**Kick-off: solenoid directional control valve for compact power packs**

Builders of hydraulic power packs need a valve that starts, stops and reverses a cylinder or motor from a controller. We'll make an electrically operated valve with four ports and three positions. With no power it returns to the middle by itself and blocks all four ports.

**Interfaces**
- ISO 4401-03 mounting face. Manifold stations stand at 50 mm pitch.
- Coil contacts to ISO 4400 form A. We supply the cable plugs, each with a lamp, for 6 to 8 mm cable with conductors of 0.5 to 1.5 mm².
- 24 V DC, plus or minus 10%, from controller outputs of 2 A.

**Targets**
- 40 L/min of mineral oil. Standard pressure classes: 315 bar at P, A and B, 160 bar at T.
- Leakage from P to tank in the middle position under 100 mL/min, at 315 bar and 32 mm²/s.
- Either coil may stay powered without limit in air at 40 °C.
- A fitter can shift it by hand with the power off, using no more than 50 N with the tank line unpressurised.
- A coil can be changed without opening the oil side.
- IP65 with cables fitted.
- At most 240 mm long, 105 mm high with plugs, and 2.5 kg.

**Volume and cost**
We plan 20,000 valves a year. This is a mid-priced product: buyers compare prices, but a leaking or sticking valve loses the customer.

**Means**
We have turning, milling, grinding, honing, assembly and oil test benches. Regular suppliers cover castings, forgings, presswork, springs, plastics and rubber, heat treatment, brazing, welding, plating, coil winding and electronics.

**Design reasoning**

**What has to move, and against what**

The valve is a spool in a bore, so the first question is force. I allow 25 N for flow force and friction at 40 L/min, a figure to be tested. The centring spring must beat that alone, so I give it 26.5 N at centre. At 2.65 N/mm and 2.6 mm of stroke it reaches about 33.5 N. A solenoid then needs 51.5 N at the start and 58.5 N at the end, with a warm coil at 21.6 V.

That is within reach of a direct solenoid. A pilot stage would need less pull, but it can't shift until the pump has built pressure, and it adds a second valve. I put one solenoid at each end, in line with the spool.

Should the armature run dry, behind a sliding seal? At 160 bar in the tank line, a 5 mm push pin would be driven back with 16 MPa × 19.6 mm² = 314 N, several times the pull I can get. So the armature runs in tank oil inside a closed tube, and the tube carries the pressure.

**Closing the middle without leaking**

The spool is 12 mm, with two lands 7.4 mm wide over galleries 5 mm wide, which gives 1.2 mm of overlap at each edge. Shifted 2.6 mm, a land opens 1.4 mm, or π × 12 × 1.4 = 53 mm². At 40 L/min that edge should cost between 1 and 2 bar.

Leakage goes with the cube of clearance. With 4 µm radially and 1.2 mm of overlap I get about 11 mL/min at 315 bar. A spool lying to one side in a 5 µm fit could leak five times that, about 56. So bores are honed, spools ground, and both graded and paired. Five balance grooves on each land lie over the gallery at centre and leave the overlaps whole.

This settles the body's material. Aluminium would save over 0.5 kg, but when the valve warms by 50 K its bore grows 7 µm more than a steel spool. That nearly doubles the 8 µm diametral play and raises leakage about sixfold. I take GJL-300 iron at roughly 0.9 kg, which the mass limit allows. The spool is hardened 100Cr6.

Sand casting round a core gives five ring galleries and the bridge that joins the two tank chambers; drilling that bridge would need plugs. The price is 2 mm core radii and machining stock. The web between a work gallery and tank is 3.75 mm thick and stands 4 mm inward. As a plain cantilever strip under 31.5 MPa it sees about 108 MPa. Where the B drilling runs up beside the P gallery only 2.95 mm is left, which gives 174 MPa. That is nearly 60% of the iron's nominal strength, so pressure cycling must be tested.

Each spring presses a star-shaped washer on a shoulder of the body, level with a shoulder of the spool. A shift lifts one washer only, so the centre doesn't depend on matched springs.

**A tube that steers the flux**

The tube is 20 mm outside and 16 mm inside. An all-stainless one would put 2 mm of non-magnetic wall between yoke and armature, adding about two thirds to the resistance of the 2.7 mm working gap. So pole piece, guide tube and end plug are mild steel, with a 304 ring brazed in where flux must not bypass the gap. At 160 bar the bore sees 16 × (10² + 8²) / (10² − 8²) = 73 MPa. Cone joints give the braze more area than butt faces. The end plug is laser welded, steel to like steel.

The armature carries 0.05 mm of non-magnetic nickel, which leaves 0.05 mm of diametral play, and two slots let the oil past. A 0.1 mm brass shim keeps it off the pole face, so leftover magnetism can't hold it.

**Heat against the 50 mm pitch**

The coil has 1,300 turns of 0.375 mm wire and 18.8 ohms. It draws 1.28 A, or 31 W, when cold, and 1.40 A at 26.4 V. I estimate 59 N warm at the start and 92 N at the end. But 1.28 A through 0.110 mm² is 11.6 A/mm², and I want about 5 for continuous duty in a potted coil.

Can a bigger winding do it? If it fills the station pitch and the 240 mm length, I get about 8.6 × 48 mm of winding room. At 60% copper, the same 1,660 ampere-turns still run at 6.7 A/mm². So I cut the current once the gap is shut. A driver on the plug's board, whose circuit isn't drawn, gives full voltage for 0.2 s, then holds 0.55 A: 5.0 A/mm² and 5.7 W cold. The estimated holding pull is 70 N.

The yoke is a rolled 2 mm shell with a 4 mm pressed disc at each end. Bobbin, winding, yoke and blades are moulded into BMC. The coil slides over the tube under a hand-tightened nylon nut, so changing it opens no oil joint. The nut presses the yoke on the tube's collar, which earths the body.

**Plug and hand override**

An upright cable gland would stand about 22 mm above the plug and take the height to 114 mm. I lay the gland sideways and stay at 92. The housing is clear polycarbonate, so the lamp shows. Its neck is moulded plain and threaded on the lathe. Board and contacts snap into a nylon carrier, and the carrier into the housing.

For the override, a brass pin through the end plug pushes armature and spool. Its inner head keeps it in. Pushed straight in with a thin rod, it would take 58.5 N at 40 L/min, 8.5 N too much. So the plug's outer end is tapped M8 for a knurled hand screw, which is bought and packed loose in the box; the model has only its thread so far. The screw doesn't spring back: until it is turned out, the valve stays shifted with the power off. The instructions therefore tell the fitter to turn it back to stop the cylinder, and to take it out before the valve returns to work.

**Making and assembling**

At 20,000 a year, stamping dies and moulds pay for washers, discs, blades and plastic parts. The spool, the armature and the tube's parts are turned. Screws, O-rings, inserts, spring pins, terminals, LEDs and varistors are bought.

The pole piece, ring and guide tube are brazed first, then ground inside and out. Armature and end plug go in, and the tube is welded. The weld runs about 5 mm from the override's O-ring, so that ring is FKM and a chilled collet draws off the heat; whether the ring stays tight is to be tested. The spool slides into the body; washers, springs and tubes follow, then coils, O-rings and nuts. The plugs go on over their gaskets, and nameplate and port rings finish the valve.

**Check against the brief**

- *Mounting face, station pitch:* met; bolt holes and ports lie where ISO 4401-03 puts them, and the widest part is the 46 mm body, under the 50 mm pitch.
- *Length, height, mass:* met with the hand screw out, at 215 of 240 mm, 92 of 105 mm and a calculated 2.1 of 2.5 kg.
- *Form A contacts:* met; power blades 18 mm apart, as the standard asks.
- *24 V ± 10%, 2 A:* current met, at 1.40 A cold and 26.4 V; shifting at 21.6 V to be tested. The start has only 7.5 N in hand.
- *40 L/min:* to be tested. On return the spring has just 1.5 N over my friction allowance at centre. If the test shows more than 26.5 N, the spring must grow stronger; above about 29.5 N, the solenoid must too.
- *315 and 160 bar:* to be tested, for proof and fatigue; the calculated stresses stay below the materials' strength, but the body's 2.95 mm web is the weak spot. Should it crack, the A and B drillings must both be narrower, as the web beside A is only 0.1 mm thicker.
- *Leakage:* to be tested. I calculate 56 mL/min for the loosest pair, but pressure also widens the bore, and 1 µm more radially would give 97. That widening has still to be worked out; beyond 1 µm, the pairs need a closer fit.
- *Return to a blocked middle:* the lands block it by layout; the return itself is to be tested, with that 1.5 N in hand. After a shift by hand the spring must also push the override pin back against its seal, which takes from the 1.5 N, so that return is to be tested too. The seal's friction has to be calculated first: above 1.5 N, the pin needs a return spring of its own.
- *Continuous duty at 40 °C:* missed so far, as the driver's circuit and a guard against plain plugs have still to be worked out. Then it is to be tested, the board included; I expect its hottest copper near 110 °C. The driver needs correct polarity, and with a plain plug the coil is not rated for continuous duty. Any form A plug fits, though, and a plain one would keep the full current on and overheat the coil. Before release each coil needs a thermal cut-off that survives the casing's moulding and doesn't reset by itself, tested with a plain plug. Its place by the winding has to be found, and a trip temperature above the mould's but below what the winding bears. The model doesn't have it yet.
- *Hand force:* met by calculation, with the hand screw. The spring's 33.5 N and my 25 N allowance make 58.5 N at the pin, plus seal friction, which is to be tested. With a friction coefficient of 0.2 at thread and tip, an M8 screw takes about 1.4 N·mm for each newton. That makes 58.5 × 1.4 = 82 N·mm, or 5.5 N at the rim of a 30 mm head, which leaves 44.5 of the 50 N for the seal. Every 10 bar in the tank line adds 28 N at the pin, or 2.6 N at the rim.
- *Coil change:* met; the coil's 20.2 mm bore slides off the 20 mm tube, which stays screwed into the body.
- *Lamp:* not shown yet. The LED stands under the clear housing, but at 2 V and 20 mA it needs a series resistor of about (24 − 2) / 0.02 = 1,100 ohms, which the board doesn't have.
- *Cables and IP65:* to be tested. The neck's thread reaches 10.5 mm in, which leaves the grommet 4.6 mm of plain wall to seal on; 3 mm deeper, it would leave only 1.6 mm. The carrier fits four ways round, but its cable notch meets the neck in only one; in the others the wires must climb over its wall.
- *Cost:* not costed; the sum for 20,000 a year is due before release.

design.py (build123d, millimetres) builds the pieces and their assembly, and ends with product, the parts list, where each made piece names the folder of its shop programs. Its other words: bodies: what moves as one, the first standing still; joins: how the copies of a body hold; joints: a tree, each at 0 in the pose drawn; after: joints that move first; stops: copies that meet at the end of a range; followers: pushed along until they touch; springs: their two ends; order: each copy with the way it comes from, and how far; show: about six seconds of the product at work; stands: false if it is held, hung or bolted down; mounted: what a wall, door or bench holds; part_of: the larger machine; yearly: how many are made in a year; spec: the ratings, loads, sizes and flows of such a product; tolerances: datums, sizes and fits that matter, by piece. Part 1 of 2:

FILE: design.py
"""Solenoid directional control valve: 4/3, closed centre, NG6, 24 V DC, with two form A lamp plugs that reduce the holding current."""
from math import radians, sqrt, tan

from build123d import *


# A name that ends in _AT is a distance along the spool's axis from the middle of the body.
DRAFT = 0.5
SLOPE = tan(radians(DRAFT))
EDGE = 0.4  # chamfer of turned edges

# Body
BODY_L, BODY_W, BODY_H, BODY_EDGE = 65, 46, 50, 0.5
FACE_AT, AXIS_Z = BODY_L / 2, 27
BOLTS = [(21.5, -15.5), (21.5, 15.5), (-19, 16.25), (-19, -16.25)]  # ISO 4401-03
BOLT_D, BOLT_HEAD_D, BOLT_GRIP = 5.5, 9.5, 37.5  # for ISO 4762 M5 x 45
PORTS = {"P": (0, 10.4), "A": (8.8, 0), "B": (-8.7, 0), "T": (0, -10.4)}  # ISO 4401-03
PORT_D, PORT_DEPTH = 6.5, {"P": 29, "A": 19.5, "B": 19.5, "T": 9}
PORT_RING, PORT_SEAT_D, PORT_SEAT_H = (8.8, 1.9), 12.5, 1.4
PANEL, PANEL_Z, PANEL_DEPTH = 14, 14, 1.2
BORE, GALLERY_D, GALLERY_W, GALLERY_PITCH = 12, 20, 5, 9  # galleries B, P and A
TANK_AT, TANK_W = 17.5, 4.5  # the two tank galleries
BRIDGE_Y, BRIDGE_Z, BRIDGE_H, CORE_R = -10, 6, 9, 2  # passage that joins them
SEAT_AT, RELIEF_D, RELIEF_W = 21.5, 20.3, 1.5  # washer seat, and the relief that the tube's thread runs out in
TUBE_D, TUBE_PITCH = 20, 1  # M20 x 1 at both ends of the core tube
TUBE_RING, TUBE_SEAT_D, TUBE_SEAT_L, TUBE_SEAT_ANGLE = (18, 2), 21.7, 2.5, 15  # the tapered seat leads the ring in
TUBE_SEAT_END = TUBE_SEAT_D - 2 * TUBE_SEAT_L * tan(radians(TUBE_SEAT_ANGLE))
DOWEL_D, DOWEL_L, DOWEL_WALL, DOWEL_IN, DOWEL_YZ = 3, 8, 0.6, 5, (18.5, -15)  # ISO 8752 spring pin

# Nameplate
PLATE_T, PLATE_R, PLATE_FILLET = 0.5, 1.5, 4
PLATE_BAND, PLATE_CROSS = (64, 20), (28, 45)
PLATE_CROSS_X = (BOLTS[0][0] + BOLTS[2][0]) / 2
PLATE_SCREWS = [(-24.5, 0), (24.5, 0)]
PLATE_TAP_DEPTH, PLATE_DRILL_DEPTH = 6.5, 8
M3, M3_CORE, M3_CLEAR = 3, 2.5, 3.4

# Spool and centring
STROKE, OVERLAP, SPOOL_PLAY = 2.6, 1.2, 0.008
LAND_D, LAND_W = BORE - SPOOL_PLAY, GALLERY_W + 2 * OVERLAP
SHANK_D, STEM_D, STEM_AT, ROOT_R = 7.5, 5, 30, 1
BALANCE_W, BALANCE_D, BALANCE_PITCH = 0.4, 11.6, 1.1  # at centre all grooves lie over the gallery, and each overlap seals unbroken
BALANCE_AT = [side * GALLERY_PITCH + step * BALANCE_PITCH for side in (-1, 1) for step in range(-2, 3)]
STAR_D, STAR_HUB, STAR_ARM, STAR_HOLE, STAR_T = 14.5, 10, 3, 5.5, 1
SPRING_D, SPRING_WIRE, SPRING_COILS, SPRING_FREE, SPRING_L = 10, 1.1, 8, 27, 17  # 26.5 N at centre, 33.5 N shifted
SPRING_AT = SEAT_AT + STAR_T

# Core tube
TUBE_BORE, NOSE_AT, COLLAR_AF, COLLAR_T = 16, 22.3, 24, 3  # tightened by its hexagonal collar
STAR_ROOM_D, STAR_ROOM_AT, SPRING_ROOM_D, SPRING_LEAD = 15.8, 25.7, 10.5, 1.5
PUSH_D, PUSH_L, PUSH_BORE = 5, 28, 6  # oil passes round the push pin, whose length to its shoulder sets the stroke
PUSH_SPIGOT_D, PUSH_SPIGOT_L = 3.53, 5
SOCKET_D, SOCKET_L, SOCKET_DRILL, SOCKET_DRILL_DEPTH = 3.5, 6, 3.3, 7
ARMATURE_D, ARMATURE_L, ARMATURE_EDGE, OIL_SLOT_W, OIL_SLOT_H = 15.85, 26, 0.2, 2, 2
PLATING = 0.05  # hard, non-magnetic nickel-phosphorus keeps the armature's iron off the tube; 0.05 of play is left
SHIM_D, SHIM_HOLE, SHIM_T = 11, 4, 0.1  # held on the armature by the push pin's shoulder, clear of the oil slots
ARMATURE_AT, POLE_AT = STEM_AT + PUSH_L + SHIM_T, STEM_AT + PUSH_L - STROKE
CUP_DEPTH, SCARF_L, SCARF_LAND = 2.7, 2, 0.3  # the pole's tapered rim evens the pull over the stroke
RING_AT, RING_L = POLE_AT + CUP_DEPTH - SCARF_L, 10
GUIDE_AT = RING_AT + RING_L - SCARF_L
FREE_TRAVEL = 0.5
OVERRIDE_AT = ARMATURE_AT + ARMATURE_L + STROKE + FREE_TRAVEL
OVERRIDE_D, OVERRIDE_BORE, OVERRIDE_L, OVERRIDE_HEAD_D, OVERRIDE_HEAD_T = 5.95, 6, 20, 9, 1.5
OVERRIDE_RING, OVERRIDE_GROOVE_D, OVERRIDE_GROOVE_W, OVERRIDE_GROOVE_Z = (3.5, 1.5), 3.6, 2, 8  # the ring stays in the plain bore over the whole travel
HAND_D, HAND_PITCH, HAND_CORE, HAND_Z, HAND_DRILL_Z = 8, 1.25, 6.8, 12, 9.5  # the end plug's thread for the loose hand screw
END_AT, END_L, END_SPIGOT_D, END_SPIGOT_L = OVERRIDE_AT + OVERRIDE_HEAD_T, 18.5, 15.95, 1.5
END_RELIEF_D, END_RELIEF_W, END_THREAD, END_STUB_D = 18.4, 2, (5, 11.5), 16
GUIDE_L = END_AT + END_SPIGOT_L - GUIDE_AT
THREAD_LEAD = 0.7

# Coil: x runs outward from its inner face, z up from the axis
COIL_L, COIL_W, COIL_H, COIL_SIDE, COIL_FLAT, COIL_EDGE = 53, 45, 47, 34, 16, 0.8
PEDESTAL_W, PEDESTAL_Z, PEDESTAL_L, RAMP_X, RAMP_Z = 28, 36, 30, 49, 27.5
LABEL, LABEL_DEPTH = (15, 22), 0.3
PLUG_X = 16
COIL_BORE, SKIN, COLLAR_ROOM_D = 20.2, 2.8, 28.2
COIL_AT = FACE_AT + COLLAR_T - SKIN  # the nut presses the yoke on the tube's collar, which earths tube and body
COIL_RING, COIL_SEAT_D, COIL_SEAT_H = (29, 2), 33, 1.4  # seals the coil to the body
SHELL_BORE, SHELL_T, SHELL_L, SHELL_ARC = 38.2, 2, COIL_L - 2 * SKIN, 332  # the yoke's shell is open along the top
DISC_D, DISC_T = SHELL_BORE + 0.08, 4  # the yoke's ends
BOBBIN_X = SKIN + DISC_T
BOBBIN_L = COIL_L - 2 * BOBBIN_X
BARREL_D, FLANGE_D, FRONT_T, REAR_T, FLANGE_R = 22.4, 35.8, 2.2, 1.2, 0.5
STALK_W, HEAD_Z, HEAD_H, POST_W, POST_PITCH = 8, 21.3, 2, 1.6, 10  # the bobbin's head and its two tie-off posts
HOLDER, HOLDER_L, HOLDER_SLOT = (3, 5), 4.5, 2.4  # its pockets for the power blades
TANG_Z, TANG_W, TANG_ARM, TANG_X = 24, 2.48, 4, BOBBIN_X + FRONT_T - 0.25
VOLTS, AMPS, TURNS, WIRE, WINDING_D = 24, 1.28, 1300, 0.375, 35.6  # 16 layers; 18.8 ohms and 31 W when cold
HOLD_AMPS = 0.55  # the plug's driver gives the full current for 0.2 s, then this; the shut armature pulls 70 N with it
LEAD_W, LEAD_PITCH, LEAD_LAP = 1, 4, 3
BLADE_W, BLADE_T, BLADE_R, BLADE_OUT = 6.3, 0.8, 9, 12  # ISO 4400 form A
BLADE_TOP, BLADE_TIP = PEDESTAL_Z + BLADE_OUT, 1
ANCHOR_D, ANCHOR_Z = 2.5, 31  # the casing keys into this hole of each blade
EARTH_TOP = BLADE_TOP + 1  # the earth makes first and breaks last
EARTH_Z, EARTH_FOOT = 20.5, 12.5  # the earth blade's tail runs over the winding to the yoke
EARTH_REACH = COIL_L - SKIN + BLADE_T / 2 - PLUG_X - BLADE_R
INSERT_D, INSERT_L = 4, 6

# Coil nut
NUT_AT = COIL_AT + COIL_L
NUT_D, NUT_GRIP_L, NUT_L, NUT_AF, NUT_FLANGE_D, NUT_FLANGE_T = 32, 17, 22, 22, 33, 2.5
FLUTES, FLUTE_R, FLUTE_DEPTH = 8, 4, 2
LOBE_CORE_R, LOBE_CORE_D, LOBE_CORE_L = 13.8, 2.2, 12
NUT_THREAD, NUT_CLEAR = (7, 15.5), 0.4
NUT_RING, NUT_SEAT = (20, 1.5), 2.1  # the conical seat presses the ring on both tube and coil

# Plug: x points to the gland, z up from its sole
GASKET_W, GASKET_T, GASKET_SQUEEZE = 28, 2, 0.3
GASKET_SLOT = (3, 8)
PLUG_Z = PEDESTAL_Z + GASKET_T - GASKET_SQUEEZE
PLUG_W, PLUG_H, PLUG_R, PLUG_ROOM, PLUG_ROOM_R, PLUG_WALL = 27.2, 27, 2.2, 24, 1.2, 1.6
NECK_D, NECK_Z, NECK_X = 21, 16, 29.5
NECK_THREAD = 10.5  # leaves the grommet a plain wall to seal on
THREAD_TIP, THREAD_DEPTH, NECK_ROOT_D, GLAND_ROOT_D = 0.25, 1, 16.2, 14.1  # grooves of the M16 x 1.5 thread that shines through the neck
WELL_D, WELL_DEPTH, RIB_T, RIB_W, RIB_PLAY, ROOF_RIB_H = 7.6, 3.2, 1.2, 2.3, 0.3, 0.8
GLAND_D, GLAND_PITCH, GLAND_L, GLAND_AF, GLAND_HEAD, GLAND_GAP, CABLE_HOLE = 16, 1.5, 10, 18, 4.5, 1.5, 9
THRUST_D, THRUST_T, GROMMET_D, GROMMET_L, GROMMET_BORE = 14, 0.8, 14.3, 6.5, 7
GLAND_X = NECK_X + GLAND_GAP - GLAND_L
GROMMET_X = GLAND_X - THRUST_T - GROMMET_L
SEAL_D, SEAL_HOLE, SEAL_T = 7, 3.2, 0.5
CARRIER_W, CARRIER_H, CARRIER_FLOOR, CARRIER_ROOM, TOWER_D = 23.8, 17, 1.4, 21.4, 6
TOWER_H = PLUG_H - PLUG_WALL - WELL_DEPTH  # the screw clamps through the tower
SOLE_Z = 0.2  # the carrier stands back, so the housing's rim squeezes the gasket first
NUB_W, NUB_Z, NUB_TIP, NUB_PLAY = 5, 2.2, 12.25, 0.02  # two nubs snap into a groove in any of the housing's four walls
NUB_LEAD, NUB_HOLD = 15, 30  # angles of their flanks
WEB, WEB_R, LEDGE, BLADE_SLOT = 1.1, 7.8, 1.3, (1.1, 7)
HOOK_X, HOOK_W, HOOK_TIP, SHUT_OFF = 2.5, 2.6, 10.25, 3  # two barbs inside the walls keep the board in the carrier
POLES = (90, -90, 0)  # sides of contacts 1, 2 and earth
BOARD_W, BOARD_T, BOARD_Z, BOARD_HOLE, PIN_HOLE = 21.2, 1.6, 13, 6.3, 1.2
BOARD_TOP, PIN_L = BOARD_Z + BOARD_T, BOARD_T + 0.8
HOOK_Z = BOARD_TOP + 0.1
CONTACT_T, CONTACT_BACK, TAIL_W, TAILS = 0.6, 1.2, 0.9, (-0.8, -3.2)
FORK_W, FORK_TIP_W, FORK_L, FORK_SLOT, FORK_GAP = 3.2, 2.5, 11.3, 1.2, 0.5
TERMINAL_W, TERMINAL_T, TERMINAL_XY, TERMINAL_D, TERMINAL_L, TERMINAL_HOLE = 5, 0.5, 7.5, 3.8, 3.5, 4
CLAMP_D, CLAMP_L, CLAMP_PITCH, CLAMP_T = 2.5, 6, 0.45, 0.5  # the screw's square washer clamps the user's wire
LED_XY, LED_Z, LED_PITCH, LED_HOLE = (7.2, -7.2), 15.5, 2.54, 0.9
VARISTOR_D, VARISTOR_T, VARISTOR_X, VARISTOR_Z, VARISTOR_PITCH, VARISTOR_HOLE = 9, 3.4, -9, 7, 5, 0.8
WINDOW_FLARE = 0.9

UP = (Align.CENTER, Align.CENTER, Align.MIN)
ABOVE = (Align.CENTER, Align.MIN)
CUT = Mode.SUBTRACT


def rod(d, z0, z1, mode=Mode.ADD):
    """A round step about z, at the current locations."""
    with Locations((0, 0, z0)):
        Cylinder(d / 2, z1 - z0, align=UP, mode=mode)


def drilled(d, depth):
    """A blind hole along z that ends in a 140 degree point."""
    rod(d, 0, depth, CUT)
    with Locations((0, 0, depth)):
        Cone(d / 2, 0, d / 2 * tan(radians(20)), align=UP, mode=CUT)


def rims(builder, d, *heights):
    """The round edges of diameter d at those heights."""
    return [e for e in builder.edges().filter_by(GeomType.CIRCLE)
            if abs(2 * e.radius - d) < 1e-3 and any(abs(e.arc_center.Z - z) < 1e-3 for z in heights)]


def scarf(z, way):
    """The brazed cone joint of the core tube, from the outside at z to the bore."""
    tip = z + way * SCARF_L
    return [(TUBE_D / 2, z), (TUBE_D / 2 - SCARF_LAND, z), (TUBE_BORE / 2 + SCARF_LAND, tip), (TUBE_BORE / 2, tip)]


def galleries():
    """The cored rooms of the body: five rings round the bore, and the bridge between the outer two."""
    with BuildPart() as rings:
        with GridLocations(GALLERY_PITCH, 0, 3, 1):
            Cylinder(GALLERY_D / 2, GALLERY_W, rotation=(0, -90, 0))
        with GridLocations(2 * TANK_AT, 0, 2, 1):
            Cylinder(GALLERY_D / 2, TANK_W, rotation=(0, -90, 0))
        fillet(rings.edges().filter_by(GeomType.CIRCLE), CORE_R)
    with BuildPart() as leg:
        Box(TANK_W, BRIDGE_H + 1.5, AXIS_Z - BRIDGE_Z, align=UP)
        fillet(leg.edges(), CORE_R)
    with BuildPart() as rooms:
        with BuildLine() as path:
            FilletPolyline((-TANK_AT, 1), (-TANK_AT, BRIDGE_Y), (TANK_AT, BRIDGE_Y), (TANK_AT, 1), radius=-BRIDGE_Y)
        with BuildSketch(Plane.XZ.offset(-1)):
            with Locations((-TANK_AT, BRIDGE_Z + BRIDGE_H / 2)):
                RectangleRounded(TANK_W, BRIDGE_H, CORE_R)
        sweep(path=path.wire())
        with Locations((0, 0, BRIDGE_Z)), GridLocations(2 * TANK_AT, 0, 2, 1):
            add(leg)
        with Locations((0, 0, AXIS_Z)):
            add(rings)
    return rooms.part


def side_panel():
    """The sunk panel that marks the tank side."""
    with BuildPart() as panel:
        with BuildSketch(Plane.XZ.offset(BODY_W / 2)):
            with Locations((0, PANEL_Z)):
                RectangleRounded(PANEL, PANEL, 1)
        extrude(amount=-PANEL_DEPTH, taper=10)
    return panel.part


def make_body():
    with BuildPart() as body:
        Box(BODY_L, BODY_W, BODY_H, align=UP)
        chamfer(body.edges().filter_by(Axis.X), BODY_EDGE)
        add([galleries(), side_panel()], mode=CUT)
        with Locations([Plane((0, 0, AXIS_Z), (0, 0, 1), (side, 0, 0)) for side in (1, -1)]):
            rod(BORE, 0, FACE_AT, CUT)
            rod(TUBE_D, SEAT_AT, FACE_AT, CUT)
            rod(RELIEF_D, SEAT_AT, SEAT_AT + RELIEF_W, CUT)
            with Locations((0, 0, FACE_AT - TUBE_SEAT_L)):
                Cone(TUBE_SEAT_END / 2, TUBE_SEAT_D / 2, TUBE_SEAT_L, align=UP, mode=CUT)
        chamfer([e for e in rims(body, BORE, AXIS_Z) if abs(e.arc_center.X) > SEAT_AT - 1], EDGE)
        with Locations([end * Pos(FACE_AT, *DOWEL_YZ) * Rot(0, -90, 0) for end in ENDS]):
            drilled(DOWEL_D, DOWEL_IN)
        for port, place in PORTS.items():
            with Locations(place):
                drilled(PORT_D, PORT_DEPTH[port])
                rod(PORT_SEAT_D, 0, PORT_SEAT_H, CUT)
        with Locations(BOLTS):
            rod(BOLT_D, 0, BODY_H, CUT)
            rod(BOLT_HEAD_D, BOLT_GRIP, BODY_H, CUT)
        with Locations([Plane((x, y, BODY_H), z_dir=(0, 0, -1)) for x, y in PLATE_SCREWS]):
            rod(M3, 0, PLATE_TAP_DEPTH, CUT)
            drilled(M3_CORE, PLATE_DRILL_DEPTH)
    return body.part


def make_nameplate():
    with BuildPart() as plate:
        with BuildSketch() as cross:
            RectangleRounded(*PLATE_BAND, PLATE_R)
            with Locations((PLATE_CROSS_X, 0)):
                RectangleRounded(*PLATE_CROSS, PLATE_R)
            fillet(cross.vertices().sort_by_distance((PLATE_CROSS_X, 0, 0))[:4], PLATE_FILLET)
            with Locations(PLATE_SCREWS):
                Circle(M3_CLEAR / 2, mode=CUT)
        extrude(amount=PLATE_T)
    return plate.part


def make_spool():
    lands = [side * GALLERY_PITCH - LAND_W / 2 for side in (-1, 1)]
    with BuildPart() as spool:
        rod(STEM_D, -STEM_AT, STEM_AT)
        rod(SHANK_D, -SEAT_AT, SEAT_AT)
        for z in lands:
            rod(LAND_D, z, z + LAND_W)
            fillet(rims(spool, SHANK_D, z, z + LAND_W), ROOT_R)
        chamfer(rims(spool, STEM_D, -STEM_AT, STEM_AT), EDGE)
        with BuildSketch(Plane.XZ):
            with Locations([(BALANCE_D / 2, z) for z in BALANCE_AT]):
                Rectangle(1, BALANCE_W, align=(Align.MIN, Align.CENTER))
        revolve(axis=Axis.Z, mode=CUT)
    return spool.part


def star_outline():
    """Four arms bear on the body; oil passes between them."""
    arm = [(STAR_HUB / 2, -STAR_ARM / 2), (STAR_D / 2, -STAR_ARM / 2), (STAR_D / 2, STAR_ARM / 2), (STAR_HUB / 2, STAR_ARM / 2)]
    return [(c * x - s * y, s * x + c * y) for c, s in ((1, 0), (0, 1), (-1, 0), (0, -1)) for x, y in arm]


def make_centring_washer():
    with BuildPart() as washer:
        with BuildSketch() as star:
            Polygon(*star_outline(), align=None)
            fillet(star.vertices(), STAR_T / 2)
            Circle(STAR_HOLE / 2, mode=CUT)
        extrude(amount=STAR_T)
    return washer.part


def make_sleeve(outside, inside, length):
    """A plain ring."""
    with BuildPart() as sleeve:
        rod(outside, 0, length)
        rod(inside, 0, length, CUT)
    return sleeve.part


def make_spring():
    return make_sleeve(SPRING_D, SPRING_D - 2 * SPRING_WIRE, SPRING_L)


def make_shim():
    return make_sleeve(SHIM_D, SHIM_HOLE, SHIM_T)


def make_gland_washer():
    return make_sleeve(THRUST_D, CABLE_HOLE, THRUST_T)


def make_grommet():
    return make_sleeve(GROMMET_D, GROMMET_BORE, GROMMET_L)


def make_pole_piece():
    """z = 0 is the collar's seat on the body."""
    nose, ring = NOSE_AT - FACE_AT, RING_AT - FACE_AT
    with BuildPart() as pole:
        with BuildSketch(Plane.XZ):
            Polygon((0, 0), (TUBE_D / 2, 0), *scarf(ring, 1), (TUBE_BORE / 2, POLE_AT - FACE_AT), (0, POLE_AT - FACE_AT), align=None)
        revolve(axis=Axis.Z)
        with BuildSketch():
            RegularPolygon(COLLAR_AF / 2, 6, major_radius=False)
        extrude(amount=COLLAR_T)
        rod(TUBE_RING[0], -TUBE_SEAT_L, 0)
        rod(TUBE_D, nose, -TUBE_SEAT_L)
        chamfer(rims(pole, TUBE_D, nose), THREAD_LEAD)
        rod(STAR_ROOM_D, nose, STAR_ROOM_AT - FACE_AT, CUT)
        rod(SPRING_ROOM_D, nose, SPRING_AT + SPRING_L - FACE_AT, CUT)
        chamfer(rims(pole, SPRING_ROOM_D, STAR_ROOM_AT - FACE_AT), SPRING_LEAD)
        rod(PUSH_BORE, nose, ring, CUT)
    return pole.part


def make_gap_ring():
    with BuildPart() as ring:
        with BuildSketch(Plane.XZ):
            Polygon(*scarf(0, 1)[::-1], *scarf(RING_L, -1), align=None)
        revolve(axis=Axis.Z)
    return ring.part


def make_guide_tube():
    with BuildPart() as tube:
        with BuildSketch(Plane.XZ):
            Polygon(*scarf(SCARF_L, -1)[::-1], (TUBE_D / 2, GUIDE_L), (TUBE_BORE / 2, GUIDE_L), align=None)
        revolve(axis=Axis.Z)
    return tube.part


def make_end_plug():
    with BuildPart() as plug:
        rod(END_SPIGOT_D, 0, END_SPIGOT_L)
        rod(TUBE_D, END_SPIGOT_L, END_THREAD[0] - END_RELIEF_W)
        rod(END_RELIEF_D, END_SPIGOT_L, END_THREAD[0])
        rod(TUBE_D, *END_THREAD)
        rod(END_STUB_D, END_THREAD[1], END_L)
        rod(OVERRIDE_BORE, 0, END_L, CUT)
        rod(HAND_CORE, HAND_DRILL_Z, END_L, CUT)
        rod(HAND_D, HAND_Z, END_L, CUT)
        chamfer(rims(plug, TUBE_D, END_THREAD[1]), THREAD_LEAD)
        chamfer(rims(plug, END_SPIGOT_D, 0) + rims(plug, OVERRIDE_BORE, 0) + rims(plug, END_STUB_D, END_L), EDGE)
    return plug.part


def make_armature():
    with BuildPart() as armature:
        rod(ARMATURE_D, 0, ARMATURE_L)
        chamfer(rims(armature, ARMATURE_D, 0, ARMATURE_L), ARMATURE_EDGE)
        drilled(SOCKET_DRILL, SOCKET_DRILL_DEPTH)
        rod(SOCKET_D, 0, SOCKET_L, CUT)
        with PolarLocations(ARMATURE_D / 2, 2):
            Box(2 * OIL_SLOT_H, OIL_SLOT_W, ARMATURE_L, align=UP, mode=CUT)
    return armature.part


def make_push_pin():
    with BuildPart() as pin:
        rod(PUSH_D, 0, PUSH_L)
        rod(PUSH_SPIGOT_D, PUSH_L, PUSH_L + PUSH_SPIGOT_L)
        chamfer(rims(pin, PUSH_D, 0) + rims(pin, PUSH_SPIGOT_D, PUSH_L + PUSH_SPIGOT_L), EDGE)
    return pin.part


def make_override_pin():
    with BuildPart() as pin:
        rod(OVERRIDE_HEAD_D, 0, OVERRIDE_HEAD_T)
        rod(OVERRIDE_D, 0, OVERRIDE_GROOVE_Z)
        rod(OVERRIDE_GROOVE_D, 0, OVERRIDE_L)
        rod(OVERRIDE_D, OVERRIDE_GROOVE_Z + OVERRIDE_GROOVE_W, OVERRIDE_L)
        chamfer(rims(pin, OVERRIDE_D, OVERRIDE_L), EDGE)
    return pin.part


def winding_room(d):
    """The room between the bobbin's flanges, out to d; their inner faces have draft."""
    lean, rear = (d - BARREL_D) * SLOPE, BOBBIN_L - REAR_T
    with BuildPart() as room:
        with BuildSketch(Plane.XZ) as section:
            Polygon((BARREL_D / 2, FRONT_T), (d / 2, FRONT_T - lean), (d / 2, rear + lean), (BARREL_D / 2, rear), align=None)
            fillet(section.vertices().group_by(Axis.X)[0], FLANGE_R)
        revolve(axis=Axis.Z)
    return room.part


def lead_slots(top):
    """Slots in the front flange: the wire's start comes up from the barrel behind the layers, its finish from the last layer."""
    with BuildPart() as slots:
        with BuildSketch(Plane.XY.offset(FRONT_T)):
            for x, foot in ((-LEAD_PITCH / 2, BARREL_D / 2), (LEAD_PITCH / 2, WINDING_D / 2 - LEAD_LAP)):
                with Locations((x, foot)):
                    Rectangle(LEAD_W, top - foot, align=ABOVE)
        extrude(amount=-LEAD_W)
    return slots.part


def make_bobbin():
    """z = 0 is the front flange's face; its head rises along y through the yoke's open seam."""
    bore = COIL_BORE / 2
    mouth = bore + BOBBIN_L / 2 * SLOPE
    with BuildPart() as bobbin:
        with BuildSketch(Plane.XZ):
            Polygon((mouth, 0), (FLANGE_D / 2, 0), (FLANGE_D / 2, BOBBIN_L), (mouth, BOBBIN_L), (bore, BOBBIN_L / 2), align=None)
        revolve(axis=Axis.Z)
        with BuildSketch():
            with Locations((0, BARREL_D / 2)):
                Rectangle(STALK_W, HEAD_Z - BARREL_D / 2, align=ABOVE)
            with Locations((0, HEAD_Z)):
                Rectangle(2 * BLADE_R - HOLDER[0] / 2, HEAD_H, align=ABOVE)
                with GridLocations(POST_PITCH, 0, 2, 1):
                    Rectangle(POST_W, HOLDER[1], align=ABOVE)
        extrude(amount=FRONT_T)
        with BuildSketch(Plane.XY.offset(FRONT_T)):
            with Locations((0, TANG_Z)), GridLocations(2 * BLADE_R, 0, 2, 1):
                Rectangle(*HOLDER)
        extrude(amount=-HOLDER_L, taper=DRAFT)
        with Locations((0, TANG_Z)), GridLocations(2 * BLADE_R, 0, 2, 1):
            Box(BLADE_T, HOLDER_SLOT, 2 * HOLDER_L, mode=CUT)
        add([winding_room(2 * FLANGE_D), lead_slots(TANG_Z)], mode=CUT)
    return bobbin.part


def make_winding():
    """The wound copper under its tape, and its two ends, which run from the slots by the posts to the blades."""
    with BuildPart() as winding:
        add([winding_room(WINDING_D), lead_slots(TANG_Z + LEAD_W / 2)])
        with BuildSketch(Plane.XZ.offset(-TANG_Z)):
            slot, blade, near = (LEAD_PITCH - LEAD_W) / 2, BLADE_R - BLADE_T / 2, FRONT_T - LEAD_W / 2
            Polygon((slot, near), (blade, near), (blade, near + LEAD_LAP), (blade - LEAD_W, near + LEAD_LAP),
                    (blade - LEAD_W, near + LEAD_W), (slot, near + LEAD_W), align=None)
            mirror(about=Plane.YZ)
        extrude(amount=LEAD_W / 2, both=True)
        add(make_bobbin(), mode=CUT)
    return winding.part


def make_yoke_shell():
    """Its open seam faces y."""
    with BuildPart() as shell:
        with BuildSketch(Plane.XZ.rotated((0, 0, 270 - SHELL_ARC / 2))):
            with Locations((SHELL_BORE / 2, 0)):
                Rectangle(SHELL_T, SHELL_L, align=Align.MIN)
        revolve(axis=Axis.Z, revolution_arc=SHELL_ARC)
    return shell.part


def make_yoke_disc():
    return make_sleeve(DISC_D, COIL_BORE, DISC_T)


def blade_outline(foot, tip):
    half = [(BLADE_W / 2, foot), (BLADE_W / 2, tip - BLADE_TIP), (BLADE_W / 2 - BLADE_TIP, tip)]
    return half + [(-x, y) for x, y in half[::-1]]


def power_outline():
    """The blade, its arm, and the tang that is pressed into the bobbin up to the arm's shoulder."""
    shoulder = TANG_X - PLUG_X
    tip = shoulder - HOLDER_L
    half = [(shoulder, TANG_ARM / 2), (shoulder, TANG_W / 2), (tip + EDGE, TANG_W / 2), (tip, TANG_W / 2 - EDGE)]
    return blade_outline(-TANG_ARM / 2, BLADE_TOP - TANG_Z)[:-1] + [(-BLADE_W / 2, TANG_ARM / 2)] + half + [(x, -y) for x, y in half[::-1]]


def make_power_blade():
    """The blade rises along y; y = 0 is the middle of its tang."""
    with BuildPart() as blade:
        with BuildSketch():
            Polygon(*power_outline(), align=None)
            with Locations((0, ANCHOR_Z - TANG_Z)):
                Circle(ANCHOR_D / 2, mode=CUT)
        extrude(amount=BLADE_T / 2, both=True)
    return blade.part


def make_earth_blade():
    """x = 0 is the middle of the blade, z = 0 the coil's axis."""
    with BuildPart() as blade:
        with BuildLine(Plane.XZ) as path:
            FilletPolyline((0, EARTH_TOP), (0, EARTH_Z), (EARTH_REACH, EARTH_Z), (EARTH_REACH, EARTH_FOOT), radius=1.5 * BLADE_T)
        with BuildSketch(Plane.XY.offset(EARTH_TOP)):
            Rectangle(BLADE_T, BLADE_W)
        sweep(path=path.wire())
        chamfer(blade.edges().filter_by(Axis.X).group_by(Axis.Z)[-1], BLADE_TIP)
        with Locations(Plane.YZ), Locations((0, ANCHOR_Z)):
            rod(ANCHOR_D, -BLADE_T, BLADE_T, CUT)
    return blade.part


def make_insert():
    with BuildPart() as insert:
        rod(INSERT_D, -INSERT_L, 0)
        rod(M3, -INSERT_L, 0, CUT)
    return insert.part


ALONG_X = Rot(0, 90, 0)
BOBBIN_PLACE, SHELL_PLACE = (Location(Plane.YZ.offset(x)) for x in (BOBBIN_X, SKIN))
DISC_PLACES = [Location(Plane.YZ.offset(x)) for x in (SKIN, COIL_L - BOBBIN_X)]
BLADE_PLACES = [Pos(PLUG_X, side * BLADE_R, TANG_Z) * Rot(90, 0, 0) for side in (1, -1)]
EARTH_PLACE = Pos(PLUG_X + BLADE_R, 0, 0)
PLUG_SEAT = Pos(PLUG_X, 0, PEDESTAL_Z)


def wound_unit():
    """All that the casing is moulded over, in the coil's coordinates."""
    with BuildPart() as bobbin:
        add(make_bobbin())
        with Locations((FLANGE_D / 2, 0, 0)):  # the stub of its gate
            Box(0.5, 3, FRONT_T, align=UP)
    return [BOBBIN_PLACE * bobbin.part, BOBBIN_PLACE * make_winding(), EARTH_PLACE * make_earth_blade(), SHELL_PLACE * make_yoke_shell(),
            *[place * make_yoke_disc() for place in DISC_PLACES], *[place * make_power_blade() for place in BLADE_PLACES],
            PLUG_SEAT * make_insert()]


def coil_outside():
    """The moulded coil as one solid; its die parts along the upper edge of the sides."""
    side, foot = COIL_SIDE / 2, PEDESTAL_W / 2 + (PEDESTAL_Z - COIL_SIDE / 2) * 2 * SLOPE
    with BuildPart() as coil:
        with BuildSketch(Plane.YZ):
            Polygon((0, -COIL_H / 2), (COIL_FLAT / 2, -COIL_H / 2), (COIL_W / 2 - COIL_SIDE * SLOPE, -side), (COIL_W / 2, side),
                    (COIL_FLAT / 2, COIL_H / 2), (0, COIL_H / 2), align=None)
            mirror(about=Plane.YZ)
        extrude(amount=COIL_L)
        fillet(coil.edges().group_by(Axis.X)[-1], COIL_EDGE)
        with BuildPart() as pedestal:
            with BuildSketch(Plane.XZ):
                Polygon((0, side), (RAMP_X + 0.3, side), (RAMP_X, RAMP_Z), (PEDESTAL_L, PEDESTAL_Z), (0, PEDESTAL_Z), align=None)
            extrude(amount=foot, both=True)
            with BuildSketch(Plane.YZ):
                Polygon((-foot, side), (foot, side), (PEDESTAL_W / 2, PEDESTAL_Z), (-PEDESTAL_W / 2, PEDESTAL_Z), align=None)
            extrude(amount=COIL_L, mode=Mode.INTERSECT)
            ramp = pedestal.faces().sort_by(Axis.Z)[-2]
            with BuildSketch(Plane(ramp.center(), (0, 1, 0), ramp.normal_at())):
                RectangleRounded(*LABEL[::-1], 1)
            extrude(amount=-LABEL_DEPTH, taper=30, mode=CUT)
        with Locations(Plane.YZ):
            rod(COIL_BORE, 0, COIL_L, CUT)
            rod(COLLAR_ROOM_D, 0, SKIN, CUT)
            rod(COIL_SEAT_D, 0, COIL_SEAT_H, CUT)
            with Locations(DOWEL_YZ):
                rod(DOWEL_D + 0.3, 0, DOWEL_L - DOWEL_IN + 0.5, CUT)
        with Locations(PLUG_SEAT):
            rod(M3, -INSERT_L, 0, CUT)
    return coil.part


def make_coil_casing():
    with BuildPart() as casing:
        add(coil_outside())
        with Locations(Plane.YZ):
            rod(BARREL_D - 1, BOBBIN_X, COIL_L - BOBBIN_X, CUT)
        for inner in wound_unit():
            add(inner, mode=CUT)
    return casing.part


def make_coil_nut():
    with BuildPart() as nut:
        Cone(NUT_FLANGE_D / 2, NUT_FLANGE_D / 2 - 0.1, NUT_FLANGE_T, align=UP)
        Cone(NUT_D / 2 + NUT_GRIP_L * SLOPE, NUT_D / 2, NUT_GRIP_L, align=UP)
        with Locations((0, 0, NUT_FLANGE_T)), PolarLocations(NUT_D / 2 + FLUTE_R - FLUTE_DEPTH, FLUTES):
            Cone(FLUTE_R, FLUTE_R + NUT_GRIP_L * SLOPE, NUT_GRIP_L, align=UP, mode=CUT)
        with BuildSketch(Plane.XY.offset(NUT_GRIP_L)):
            RegularPolygon(NUT_AF / 2, 6, major_radius=False)
        extrude(amount=NUT_L - NUT_GRIP_L, taper=DRAFT)
        with PolarLocations(LOBE_CORE_R, FLUTES, 180 / FLUTES):
            Cone(LOBE_CORE_D / 2, LOBE_CORE_D / 2 - LOBE_CORE_L * SLOPE, LOBE_CORE_L, align=UP, mode=CUT)
        Cone(TUBE_D / 2 + NUT_SEAT, TUBE_D / 2, NUT_SEAT, align=UP, mode=CUT)
        rod(TUBE_D, 0, NUT_THREAD[1], CUT)
        for d, top in ((TUBE_D, NUT_THREAD[0]), (END_STUB_D, NUT_L)):
            Cone((d + NUT_CLEAR) / 2 + top * SLOPE, (d + NUT_CLEAR) / 2, top, align=UP, mode=CUT)
    return nut.part


def make_plug_gasket():
    with BuildPart() as gasket:
        with BuildSketch():
            RectangleRounded(GASKET_W, GASKET_W, PLUG_R)
            Circle(M3_CLEAR / 2, mode=CUT)
            with PolarLocations(BLADE_R, 4):
                SlotOverall(*GASKET_SLOT[::-1], rotation=90, mode=CUT)
        extrude(amount=GASKET_T)
    return gasket.part


def housing_outside():
    """The plug's box and neck; the mould parts level with the neck's axis."""
    with BuildPart() as shell:
        with BuildSketch(Plane.XY.offset(NECK_Z)) as waist:
            RectangleRounded(PLUG_W, PLUG_W, PLUG_R)
        extrude(amount=PLUG_H - NECK_Z, taper=DRAFT)
        extrude(waist.sketch, amount=-NECK_Z, taper=DRAFT)
        fillet(shell.edges().group_by(Axis.Z)[-1], 0.4)
        with Locations(Plane.YZ), Locations((0, NECK_Z)):
            rod(NECK_D, 0, NECK_X)
        with BuildSketch(Plane.XY.offset(PLUG_H)):
            Circle(WELL_D / 2)
        extrude(amount=-WELL_DEPTH, taper=2 * DRAFT, mode=CUT)
    return shell.part


def nub(tip, width):
    """A catch on the y side, with a flat lead-in above and a steeper flank below."""
    root = tip - 0.5
    with BuildPart() as catch:
        with BuildSketch(Plane.YZ):
            Polygon((root, NUB_Z - 0.5 / tan(radians(NUB_HOLD))), (tip, NUB_Z), (root, NUB_Z + 0.5 / tan(radians(NUB_LEAD))), align=None)
        extrude(amount=width / 2, both=True)
    return catch.part


def housing_room():
    """The plug's inside: round the screw's boss, the roof ribs, the ribs that stop the carrier, and four grooves for its nubs."""
    roof = PLUG_H - PLUG_WALL
    with BuildPart() as room:
        with BuildSketch():
            RectangleRounded(PLUG_ROOM, PLUG_ROOM, PLUG_ROOM_R)
        extrude(amount=roof, taper=DRAFT)
        with BuildSketch(Plane.XY.offset(roof)):
            Circle(WELL_D / 2 + PLUG_WALL)
        extrude(amount=-WELL_DEPTH, taper=2 * DRAFT, mode=CUT)
        fillet(room.edges().group_by(Axis.Z)[-1], PLUG_WALL / 2)
        with BuildSketch(Plane.XY.offset(roof)):
            with PolarLocations(0, 2, 45, 180):
                Rectangle(PLUG_ROOM * sqrt(2), RIB_T)
        extrude(amount=-ROOF_RIB_H, mode=CUT)
        with BuildSketch(Plane.XY.offset(roof)):
            with PolarLocations(PLUG_ROOM / 2, 3, 90, 270):
                Rectangle(2 * RIB_W, RIB_T)
        extrude(amount=CARRIER_H + RIB_PLAY - roof, taper=DRAFT, mode=CUT)
        rod(M3_CLEAR, 0, PLUG_H - WELL_DEPTH)
        with PolarLocations(0, 4):
            add(nub(NUB_TIP + NUB_PLAY, NUB_W + 1))
    return room.part


def neck_room():
    """The core of the gland's thread, the grommet's seat and the cable's way in."""
    with BuildPart() as room:
        with Locations(Plane.YZ), Locations((0, NECK_Z)):
            with Locations((0, 0, GROMMET_X)):
                Cone(GROMMET_D / 2, GROMMET_D / 2 + (NECK_X - GROMMET_X) * SLOPE, NECK_X - GROMMET_X, align=UP)
            rod(CABLE_HOLE, PLUG_ROOM / 2 - 0.3, GROMMET_X)
    return room.part


def thread_groove(root_d, way, start, end):
    """The turns of a 60 degree groove about z; it opens outward from its root if way is 1, inward if -1."""
    root, tip = root_d / 2, THREAD_TIP / 2
    mouth, half = root + way * THREAD_DEPTH, tip + THREAD_DEPTH * tan(radians(30))
    with BuildPart() as turn:
        with BuildLine() as path:
            Helix(GLAND_PITCH, GLAND_PITCH, root)
        with BuildSketch(Plane.XZ):
            Polygon(*[(root, -tip), (mouth, -half), (mouth, half), (root, tip)][::way], align=None)
        sweep(path=path.wire(), is_frenet=True)
    return [Pos(0, 0, start + n * GLAND_PITCH) * turn.part for n in range(int((end - start) / GLAND_PITCH))]


def make_plug_housing():
    with BuildPart() as housing:
        add(housing_outside())
        add(housing_room(), mode=CUT)
        add(neck_room(), mode=CUT)
        for turn in thread_groove(NECK_ROOT_D, -1, NECK_X - NECK_THREAD, NECK_X + GLAND_PITCH):
            add(Pos(0, 0, NECK_Z) * ALONG_X * turn, mode=CUT)
    return housing.part


def sole_windows():
    """A window in the carrier's sole under each barb, for the pin that forms it."""
    with BuildPart() as side:
        for z, grown in ((0, 0.2 + HOOK_Z * tan(radians(SHUT_OFF))), (HOOK_Z, 0.2)):
            with BuildSketch(Plane.XY.offset(z)):
                inner, outer = HOOK_TIP - EDGE - grown, CARRIER_ROOM / 2 + (2 * HOOK_Z - z) * SLOPE
                with Locations((HOOK_X, inner)):
                    Rectangle(HOOK_W + 2 * grown, outer - inner, align=ABOVE)
        loft(ruled=True)
    return side.part + Rot(0, 0, 180) * side.part


def varistor_window(reach):
    """The round, countersunk window in the carrier's back wall, and that much room outside it."""
    with BuildPart() as window:
        with Locations(Plane.YZ.offset(-PLUG_ROOM / 2)), Locations((0, VARISTOR_Z)):
            rod(VARISTOR_D, 0, PLUG_ROOM / 2 + VARISTOR_X - 1)
            Cone(VARISTOR_D / 2 + WINDOW_FLARE, VARISTOR_D / 2, WINDOW_FLARE, align=UP)
            rod(VARISTOR_D + 2 * WINDOW_FLARE, -reach, 0)
    return window.part


def make_contact_carrier():
    """A cup with plain walls, in which board and terminals lie sunk; the mould parts at the crest of the nubs."""
    with BuildPart() as hook:
        with BuildSketch(Plane.YZ.offset(HOOK_X)):
            wall = CARRIER_ROOM / 2 + 0.2
            Polygon((HOOK_TIP, HOOK_Z), (wall, HOOK_Z), (wall, CARRIER_H), (HOOK_TIP, HOOK_Z + EDGE), align=None)
        extrude(amount=HOOK_W / 2, both=True)
    with BuildPart() as carrier:
        with BuildSketch(Plane.XY.offset(NUB_Z)) as waist:
            RectangleRounded(CARRIER_W, CARRIER_W, PLUG_ROOM_R)
        extrude(amount=CARRIER_H - NUB_Z, taper=DRAFT)
        extrude(waist.sketch, amount=SOLE_Z - NUB_Z, taper=DRAFT)
        with BuildSketch(Plane.XY.offset(CARRIER_FLOOR)):  # the board lies on four corner ledges and the webs between the contacts
            Rectangle(CARRIER_ROOM, CARRIER_ROOM - 2 * LEDGE)
            Rectangle(CARRIER_ROOM - 2 * LEDGE, CARRIER_ROOM)
        extrude(amount=BOARD_Z - CARRIER_FLOOR, taper=-DRAFT, mode=CUT)
        with BuildSketch(Plane.XY.offset(BOARD_Z)):
            tray = CARRIER_ROOM + 2 * (BOARD_Z - CARRIER_FLOOR) * SLOPE
            RectangleRounded(tray, tray, 0.5)
        extrude(amount=CARRIER_H - BOARD_Z, taper=-DRAFT, mode=CUT)
        with BuildSketch(Plane.XY.offset(BOARD_TOP)):  # a notch for the cable
            with Locations((CARRIER_W / 2, 0)):
                Rectangle(CABLE_HOLE / 2, CABLE_HOLE)
        extrude(amount=CARRIER_H - BOARD_TOP, taper=-SHUT_OFF, mode=CUT)
        with PolarLocations(0, 2):
            add([hook.part, nub(NUB_TIP, NUB_W)])
        add([sole_windows(), varistor_window(1)], mode=CUT)
        with BuildSketch(Plane.XY.offset(BOARD_Z)):
            with PolarLocations(0, 2, 45, 180):
                Rectangle(2 * WEB_R, WEB)
        extrude(amount=CARRIER_FLOOR - BOARD_Z, taper=-DRAFT)
        with Locations((0, 0, CARRIER_FLOOR)):
            Cone(TOWER_D / 2 + 0.1, TOWER_D / 2 - 0.1, TOWER_H - CARRIER_FLOOR, align=UP)
        Cone(M3_CLEAR / 2 + TOWER_H * SLOPE, M3_CLEAR / 2, TOWER_H, align=UP, mode=CUT)
        with Locations(CONTACT_PLACES):
            Box(*BLADE_SLOT, CARRIER_FLOOR, align=UP, mode=CUT)
    return carrier.part


CONTACT_PLACES = [Rot(0, 0, side) * Pos(BLADE_R, 0) for side in POLES]
TERMINAL_PLACES = [Pos(x * TERMINAL_XY, y * TERMINAL_XY) for x, y in ((-1, 1), (-1, -1), (1, 1))]


def contact_outline():
    """Two tapered prongs whose nibs pinch the blade, under a back with two solder tails."""
    prong = [(FORK_SLOT / 2, -CONTACT_BACK), (FORK_SLOT / 2, 2 - FORK_L), (FORK_GAP / 2, 1.2 - FORK_L), (FORK_GAP / 2, 0.9 - FORK_L),
             (FORK_SLOT / 2 + 0.1, -FORK_L), (FORK_TIP_W / 2, -FORK_L), (FORK_W / 2, -CONTACT_BACK)]
    tails = [(x + way * TAIL_W / 2, z) for x in TAILS for way, z in ((1, 0), (1, PIN_L), (-1, PIN_L), (-1, 0))]
    return prong + [(FORK_W / 2, 0), *tails[:-1], (tails[-1][0], -CONTACT_BACK)] + [(-x, z) for x, z in prong[::-1]]


def make_socket_contact():
    """x = 0 is the middle of the blade, z = 0 the underside of the board."""
    with BuildPart() as contact:
        with BuildSketch(Plane.XZ):
            Polygon(*contact_outline(), align=None)
        extrude(amount=CONTACT_T / 2, both=True)
    return contact.part


def make_terminal():
    """A square anvil on the board; its tapped shank is soldered into a plated hole."""
    with BuildPart() as terminal:
        with BuildSketch():
            RectangleRounded(TERMINAL_W, TERMINAL_W, 1)
        extrude(amount=TERMINAL_T)
        rod(TERMINAL_D, -TERMINAL_L, 0)
        rod(CLAMP_D, -TERMINAL_L, TERMINAL_T, CUT)
    return terminal.part


def make_terminal_screw():
    """z = 0 is the face of its captive washer."""
    with BuildPart() as screw:
        with BuildSketch():
            RectangleRounded(TERMINAL_W, TERMINAL_W, 1)
        extrude(amount=CLAMP_T)
        add(Pos(0, 0, CLAMP_T) * make_screw(CLAMP_D, CLAMP_L, 4.5, 1.7))
    return screw.part


def make_lamp_board():
    with BuildPart() as board:
        with BuildSketch():
            RectangleRounded(BOARD_W, BOARD_W, 0.5)
            Circle(BOARD_HOLE / 2, mode=CUT)
            with Locations(CONTACT_PLACES), Locations([(x, 0) for x in TAILS]):
                Circle(PIN_HOLE / 2, mode=CUT)
            with Locations(TERMINAL_PLACES):
                Circle(TERMINAL_HOLE / 2, mode=CUT)
            with Locations((VARISTOR_X, 0)), GridLocations(0, VARISTOR_PITCH, 1, 2):
                Circle(VARISTOR_HOLE / 2, mode=CUT)
            with Locations(LED_XY), GridLocations(0, LED_PITCH, 1, 2):
                Circle(LED_HOLE / 2, mode=CUT)
        extrude(amount=BOARD_T)
    return board.part


def make_gland_nut():
    with BuildPart() as gland:
        rod(GLAND_D, 0, GLAND_L)
        chamfer(rims(gland, GLAND_D, 0), THREAD_LEAD)
        first = (NECK_X - NECK_THREAD - GLAND_X) % GLAND_PITCH - 2.5 * GLAND_PITCH  # half a pitch off the neck's groove
        for turn in thread_groove(GLAND_ROOT_D, 1, first, GLAND_L):
            add(turn, mode=CUT)
        with BuildSketch(Plane.XY.offset(GLAND_L)):
            RegularPolygon(GLAND_AF / 2, 6, major_radius=False)
        extrude(amount=GLAND_HEAD, taper=2 * DRAFT)
        length = GLAND_L + GLAND_HEAD
        Cone(CABLE_HOLE / 2 + 0.8, CABLE_HOLE / 2 + 0.8 - length * SLOPE, length, align=UP, mode=CUT)
    return gland.part


def make_led():
    with BuildPart() as led:
        rod(5, 0, 8.6)
        fillet(rims(led, 5, 8.6), 2.4)
        rod(5.8, 0, 1)
        with GridLocations(0, LED_PITCH, 1, 2):
            rod(0.7, BOARD_Z - LED_Z - 1, 0)
    return led.part


def make_varistor():
    with BuildPart() as varistor:
        Cylinder(VARISTOR_D / 2, VARISTOR_T, rotation=(0, 90, 0))
        fillet(varistor.edges().filter_by(GeomType.CIRCLE), 1)
        with GridLocations(0, VARISTOR_PITCH, 1, 2):
            rod(0.6, 0, BOARD_TOP - VARISTOR_Z + 1)
    return varistor.part


def make_screw(d, length, head_d, head_h):
    """ISO 7045 pan head with a cross recess."""
    with BuildPart() as screw:
        rod(head_d, 0, head_h)
        fillet(rims(screw, head_d, head_h), head_h / 2)
        rod(d, -length, 0)
        with Locations((0, 0, head_h)), PolarLocations(0, 2, angular_range=180):
            Box(d, d / 4, head_h, mode=CUT)
    return screw.part


def make_dowel():
    with BuildPart() as dowel:
        rod(DOWEL_D, 0, DOWEL_L)
        chamfer(rims(dowel, DOWEL_D, 0, DOWEL_L), 0.3)
        rod(DOWEL_D - 2 * DOWEL_WALL, 0, DOWEL_L, CUT)
        Box(DOWEL_D, 0.2, DOWEL_L, align=(Align.MIN, Align.CENTER, Align.MIN), mode=CUT)
    return dowel.part


def make_o_ring(bore, cord):
    with BuildPart() as ring:
        Torus((bore + cord) / 2, cord / 2)
    return ring.part


ENDS = [Pos(0, 0, AXIS_Z) * Rot(0, 0, turn) for turn in (0, 180)]
COILS = [end * Pos(COIL_AT, 0, 0) for end in ENDS]
PLUGS = [coil * Pos(PLUG_X, 0, PLUG_Z) for coil in COILS]


def on_axis(at, piece):
    """A copy at each end of the valve, with its z pointing outward."""
    return [end * Pos(at, 0, 0) * ALONG_X * piece for end in ENDS]


def in_each(frames, piece, *places):
    return [frame * place * piece for frame in frames for place in places]

if __name__ == "__main__":
    contacts = [Pos(0, 0, BOARD_Z) * place for place in CONTACT_PLACES]
    terminals = [Pos(0, 0, BOARD_TOP) * place for place in TERMINAL_PLACES]
    clamps = [Pos(0, 0, TERMINAL_T) * place for place in terminals]
    well = PLUG_H - WELL_DEPTH
    assembly = Compound(children=[
        Location() * make_body(),  # Body-1
        ENDS[0] * ALONG_X * make_spool(),  # Spool-1
        Pos(0, 0, BODY_H) * make_nameplate(),  # Nameplate-1
        *[Pos(x, y, BODY_H + PLATE_T) * make_screw(M3, 6, 5.6, 2.4) for x, y in PLATE_SCREWS],  # Plate screw
        *[Pos(x, y, PORT_SEAT_H - PORT_RING[1] / 2) * make_o_ring(*PORT_RING) for x, y in PORTS.values()],  # Port O-ring
        *in_each(ENDS, make_dowel(), Pos(FACE_AT - DOWEL_IN, *DOWEL_YZ) * ALONG_X),  # Locating pin
        *on_axis(SEAT_AT, make_centring_washer()),  # Centring washer
        *on_axis(SPRING_AT, make_spring()),  # Centring spring
        *on_axis(FACE_AT, make_pole_piece()),  # Pole piece
        *on_axis(FACE_AT - TUBE_SEAT_L / 2, make_o_ring(*TUBE_RING)),  # Tube O-ring
        *on_axis(RING_AT, make_gap_ring()),  # Gap ring
        *on_axis(GUIDE_AT, make_guide_tube()),  # Guide tube
        *on_axis(END_AT, make_end_plug()),  # End plug
        *on_axis(STEM_AT + PUSH_L, make_shim()),  # Shim
        *on_axis(STEM_AT, make_push_pin()),  # Push pin
        *on_axis(ARMATURE_AT, make_armature()),  # Armature
        *on_axis(OVERRIDE_AT, make_override_pin()),  # Override pin
        *on_axis(OVERRIDE_AT + OVERRIDE_GROOVE_Z + OVERRIDE_GROOVE_W / 2, make_o_ring(*OVERRIDE_RING)),  # Override O-ring
        *in_each(COILS, make_bobbin(), BOBBIN_PLACE),  # Bobbin
        *in_each(COILS, make_winding(), BOBBIN_PLACE),  # Winding
        *in_each(COILS, make_yoke_shell(), SHELL_PLACE),  # Yoke shell
        *in_each(COILS, make_yoke_disc(), *DISC_PLACES),  # Yoke disc
        *in_each(COILS, make_power_blade(), *BLADE_PLACES),  # Power blade
        *in_each(COILS, make_earth_blade(), EARTH_PLACE),  # Earth blade
        *in_each(COILS, make_insert(), PLUG_SEAT),  # Insert
        *in_each(COILS, make_coil_casing(), Pos()),  # Coil casing
        *on_axis((FACE_AT + COIL_AT + COIL_SEAT_H) / 2, make_o_ring(*COIL_RING)),  # Coil O-ring
        *on_axis(NUT_AT + NUT_SEAT / (2 + sqrt(2)), make_o_ring(*NUT_RING)),  # Nut O-ring
        *on_axis(NUT_AT, make_coil_nut()),  # Coil nut
        *in_each(COILS, make_plug_gasket(), PLUG_SEAT),  # Plug gasket
        *in_each(PLUGS, make_plug_housing(), Pos()),  # Plug housing
        *in_each(PLUGS, make_contact_carrier(), Pos()),  # Contact carrier
        *in_each(PLUGS, make_lamp_board(), Pos(0, 0, BOARD_Z)),  # Lamp board
        *in_each(PLUGS, make_socket_contact(), *contacts),  # Socket contact
        *in_each(PLUGS, make_terminal(), *terminals),  # Terminal
        *in_each(PLUGS, make_terminal_screw(), *clamps),  # Terminal screw
        *in_each(PLUGS, make_led(), Pos(*LED_XY, LED_Z)),  # LED
        *in_each(PLUGS, make_varistor(), Pos(VARISTOR_X, 0, VARISTOR_Z)),  # Varistor
        *in_each(PLUGS, make_grommet(), Pos(GROMMET_X, 0, NECK_Z) * ALONG_X),  # Grommet
        *in_each(PLUGS, make_gland_washer(), Pos(GLAND_X - THRUST_T, 0, NECK_Z) * ALONG_X),  # Gland washer
        *in_each(PLUGS, make_gland_nut(), Pos(GLAND_X, 0, NECK_Z) * ALONG_X),  # Gland nut
        *in_each(PLUGS, make_sleeve(SEAL_D, SEAL_HOLE, SEAL_T), Pos(0, 0, well)),  # Screw seal
        *in_each(PLUGS, make_screw(M3, 30, 5.6, 2.4), Pos(0, 0, well + SEAL_T)),  # Plug screw
    ])


def made(name, material, finish, **more):
    return {name: {"folder": name.lower().replace(" ", "_"), "material": material, "finish": finish, **more}}


def thread(male, d, pitch, start, end):
    return {"male": male, "d": d, "pitch": pitch, "from": start, "to": end}


def face(at, band):
    return {"at": at, "place": band}


def o_ring(size, material):
    return {"bought": "ORING {}x{}".format(*size), "material": material}


def joins(n):
    """What holds the pieces of end n together."""
    discs, blades = ([f"{name}-{2 * n - k}" for k in (1, 0)] for name in ("Yoke disc", "Power blade"))
    contacts = [f"{name}-{3 * n - k}" for name in ("Socket contact", "Terminal") for k in range(3)]
    potted = [f"{name}-{n}" for name in ("Bobbin", "Winding", "Yoke shell", "Earth blade", "Insert")]
    return [
        [f"Locating pin-{n}", "Body-1", "press"],
        [f"Push pin-{n}", f"Armature-{n}", "press"],
        # Copper brazed in a furnace, over the whole of each cone
        [f"Gap ring-{n}", f"Pole piece-{n}", "braze"],
        [f"Guide tube-{n}", f"Gap ring-{n}", "braze"],
        # A flush laser butt weld through the wall, like steel to like, made in a chilled collet
        [f"End plug-{n}", f"Guide tube-{n}", "weld"],
        [f"Winding-{n}", f"Bobbin-{n}", "linked"],  # wound on
        [f"Earth blade-{n}", discs[1], "solder"],
        *[[blade, f"Bobbin-{n}", "press"] for blade in blades],
        *[[blade, f"Winding-{n}", "solder"] for blade in blades],
        *[[disc, f"Yoke shell-{n}", "press"] for disc in discs],
        *[[f"Coil casing-{n}", inner, "overmould"] for inner in (*potted, *discs, *blades)],
        *[[part, f"Lamp board-{n}", "solder"] for part in (f"LED-{n}", f"Varistor-{n}", *contacts)],
        [f"Lamp board-{n}", f"Contact carrier-{n}", "snap"],
        [f"Contact carrier-{n}", f"Plug housing-{n}", "snap"],
    ]
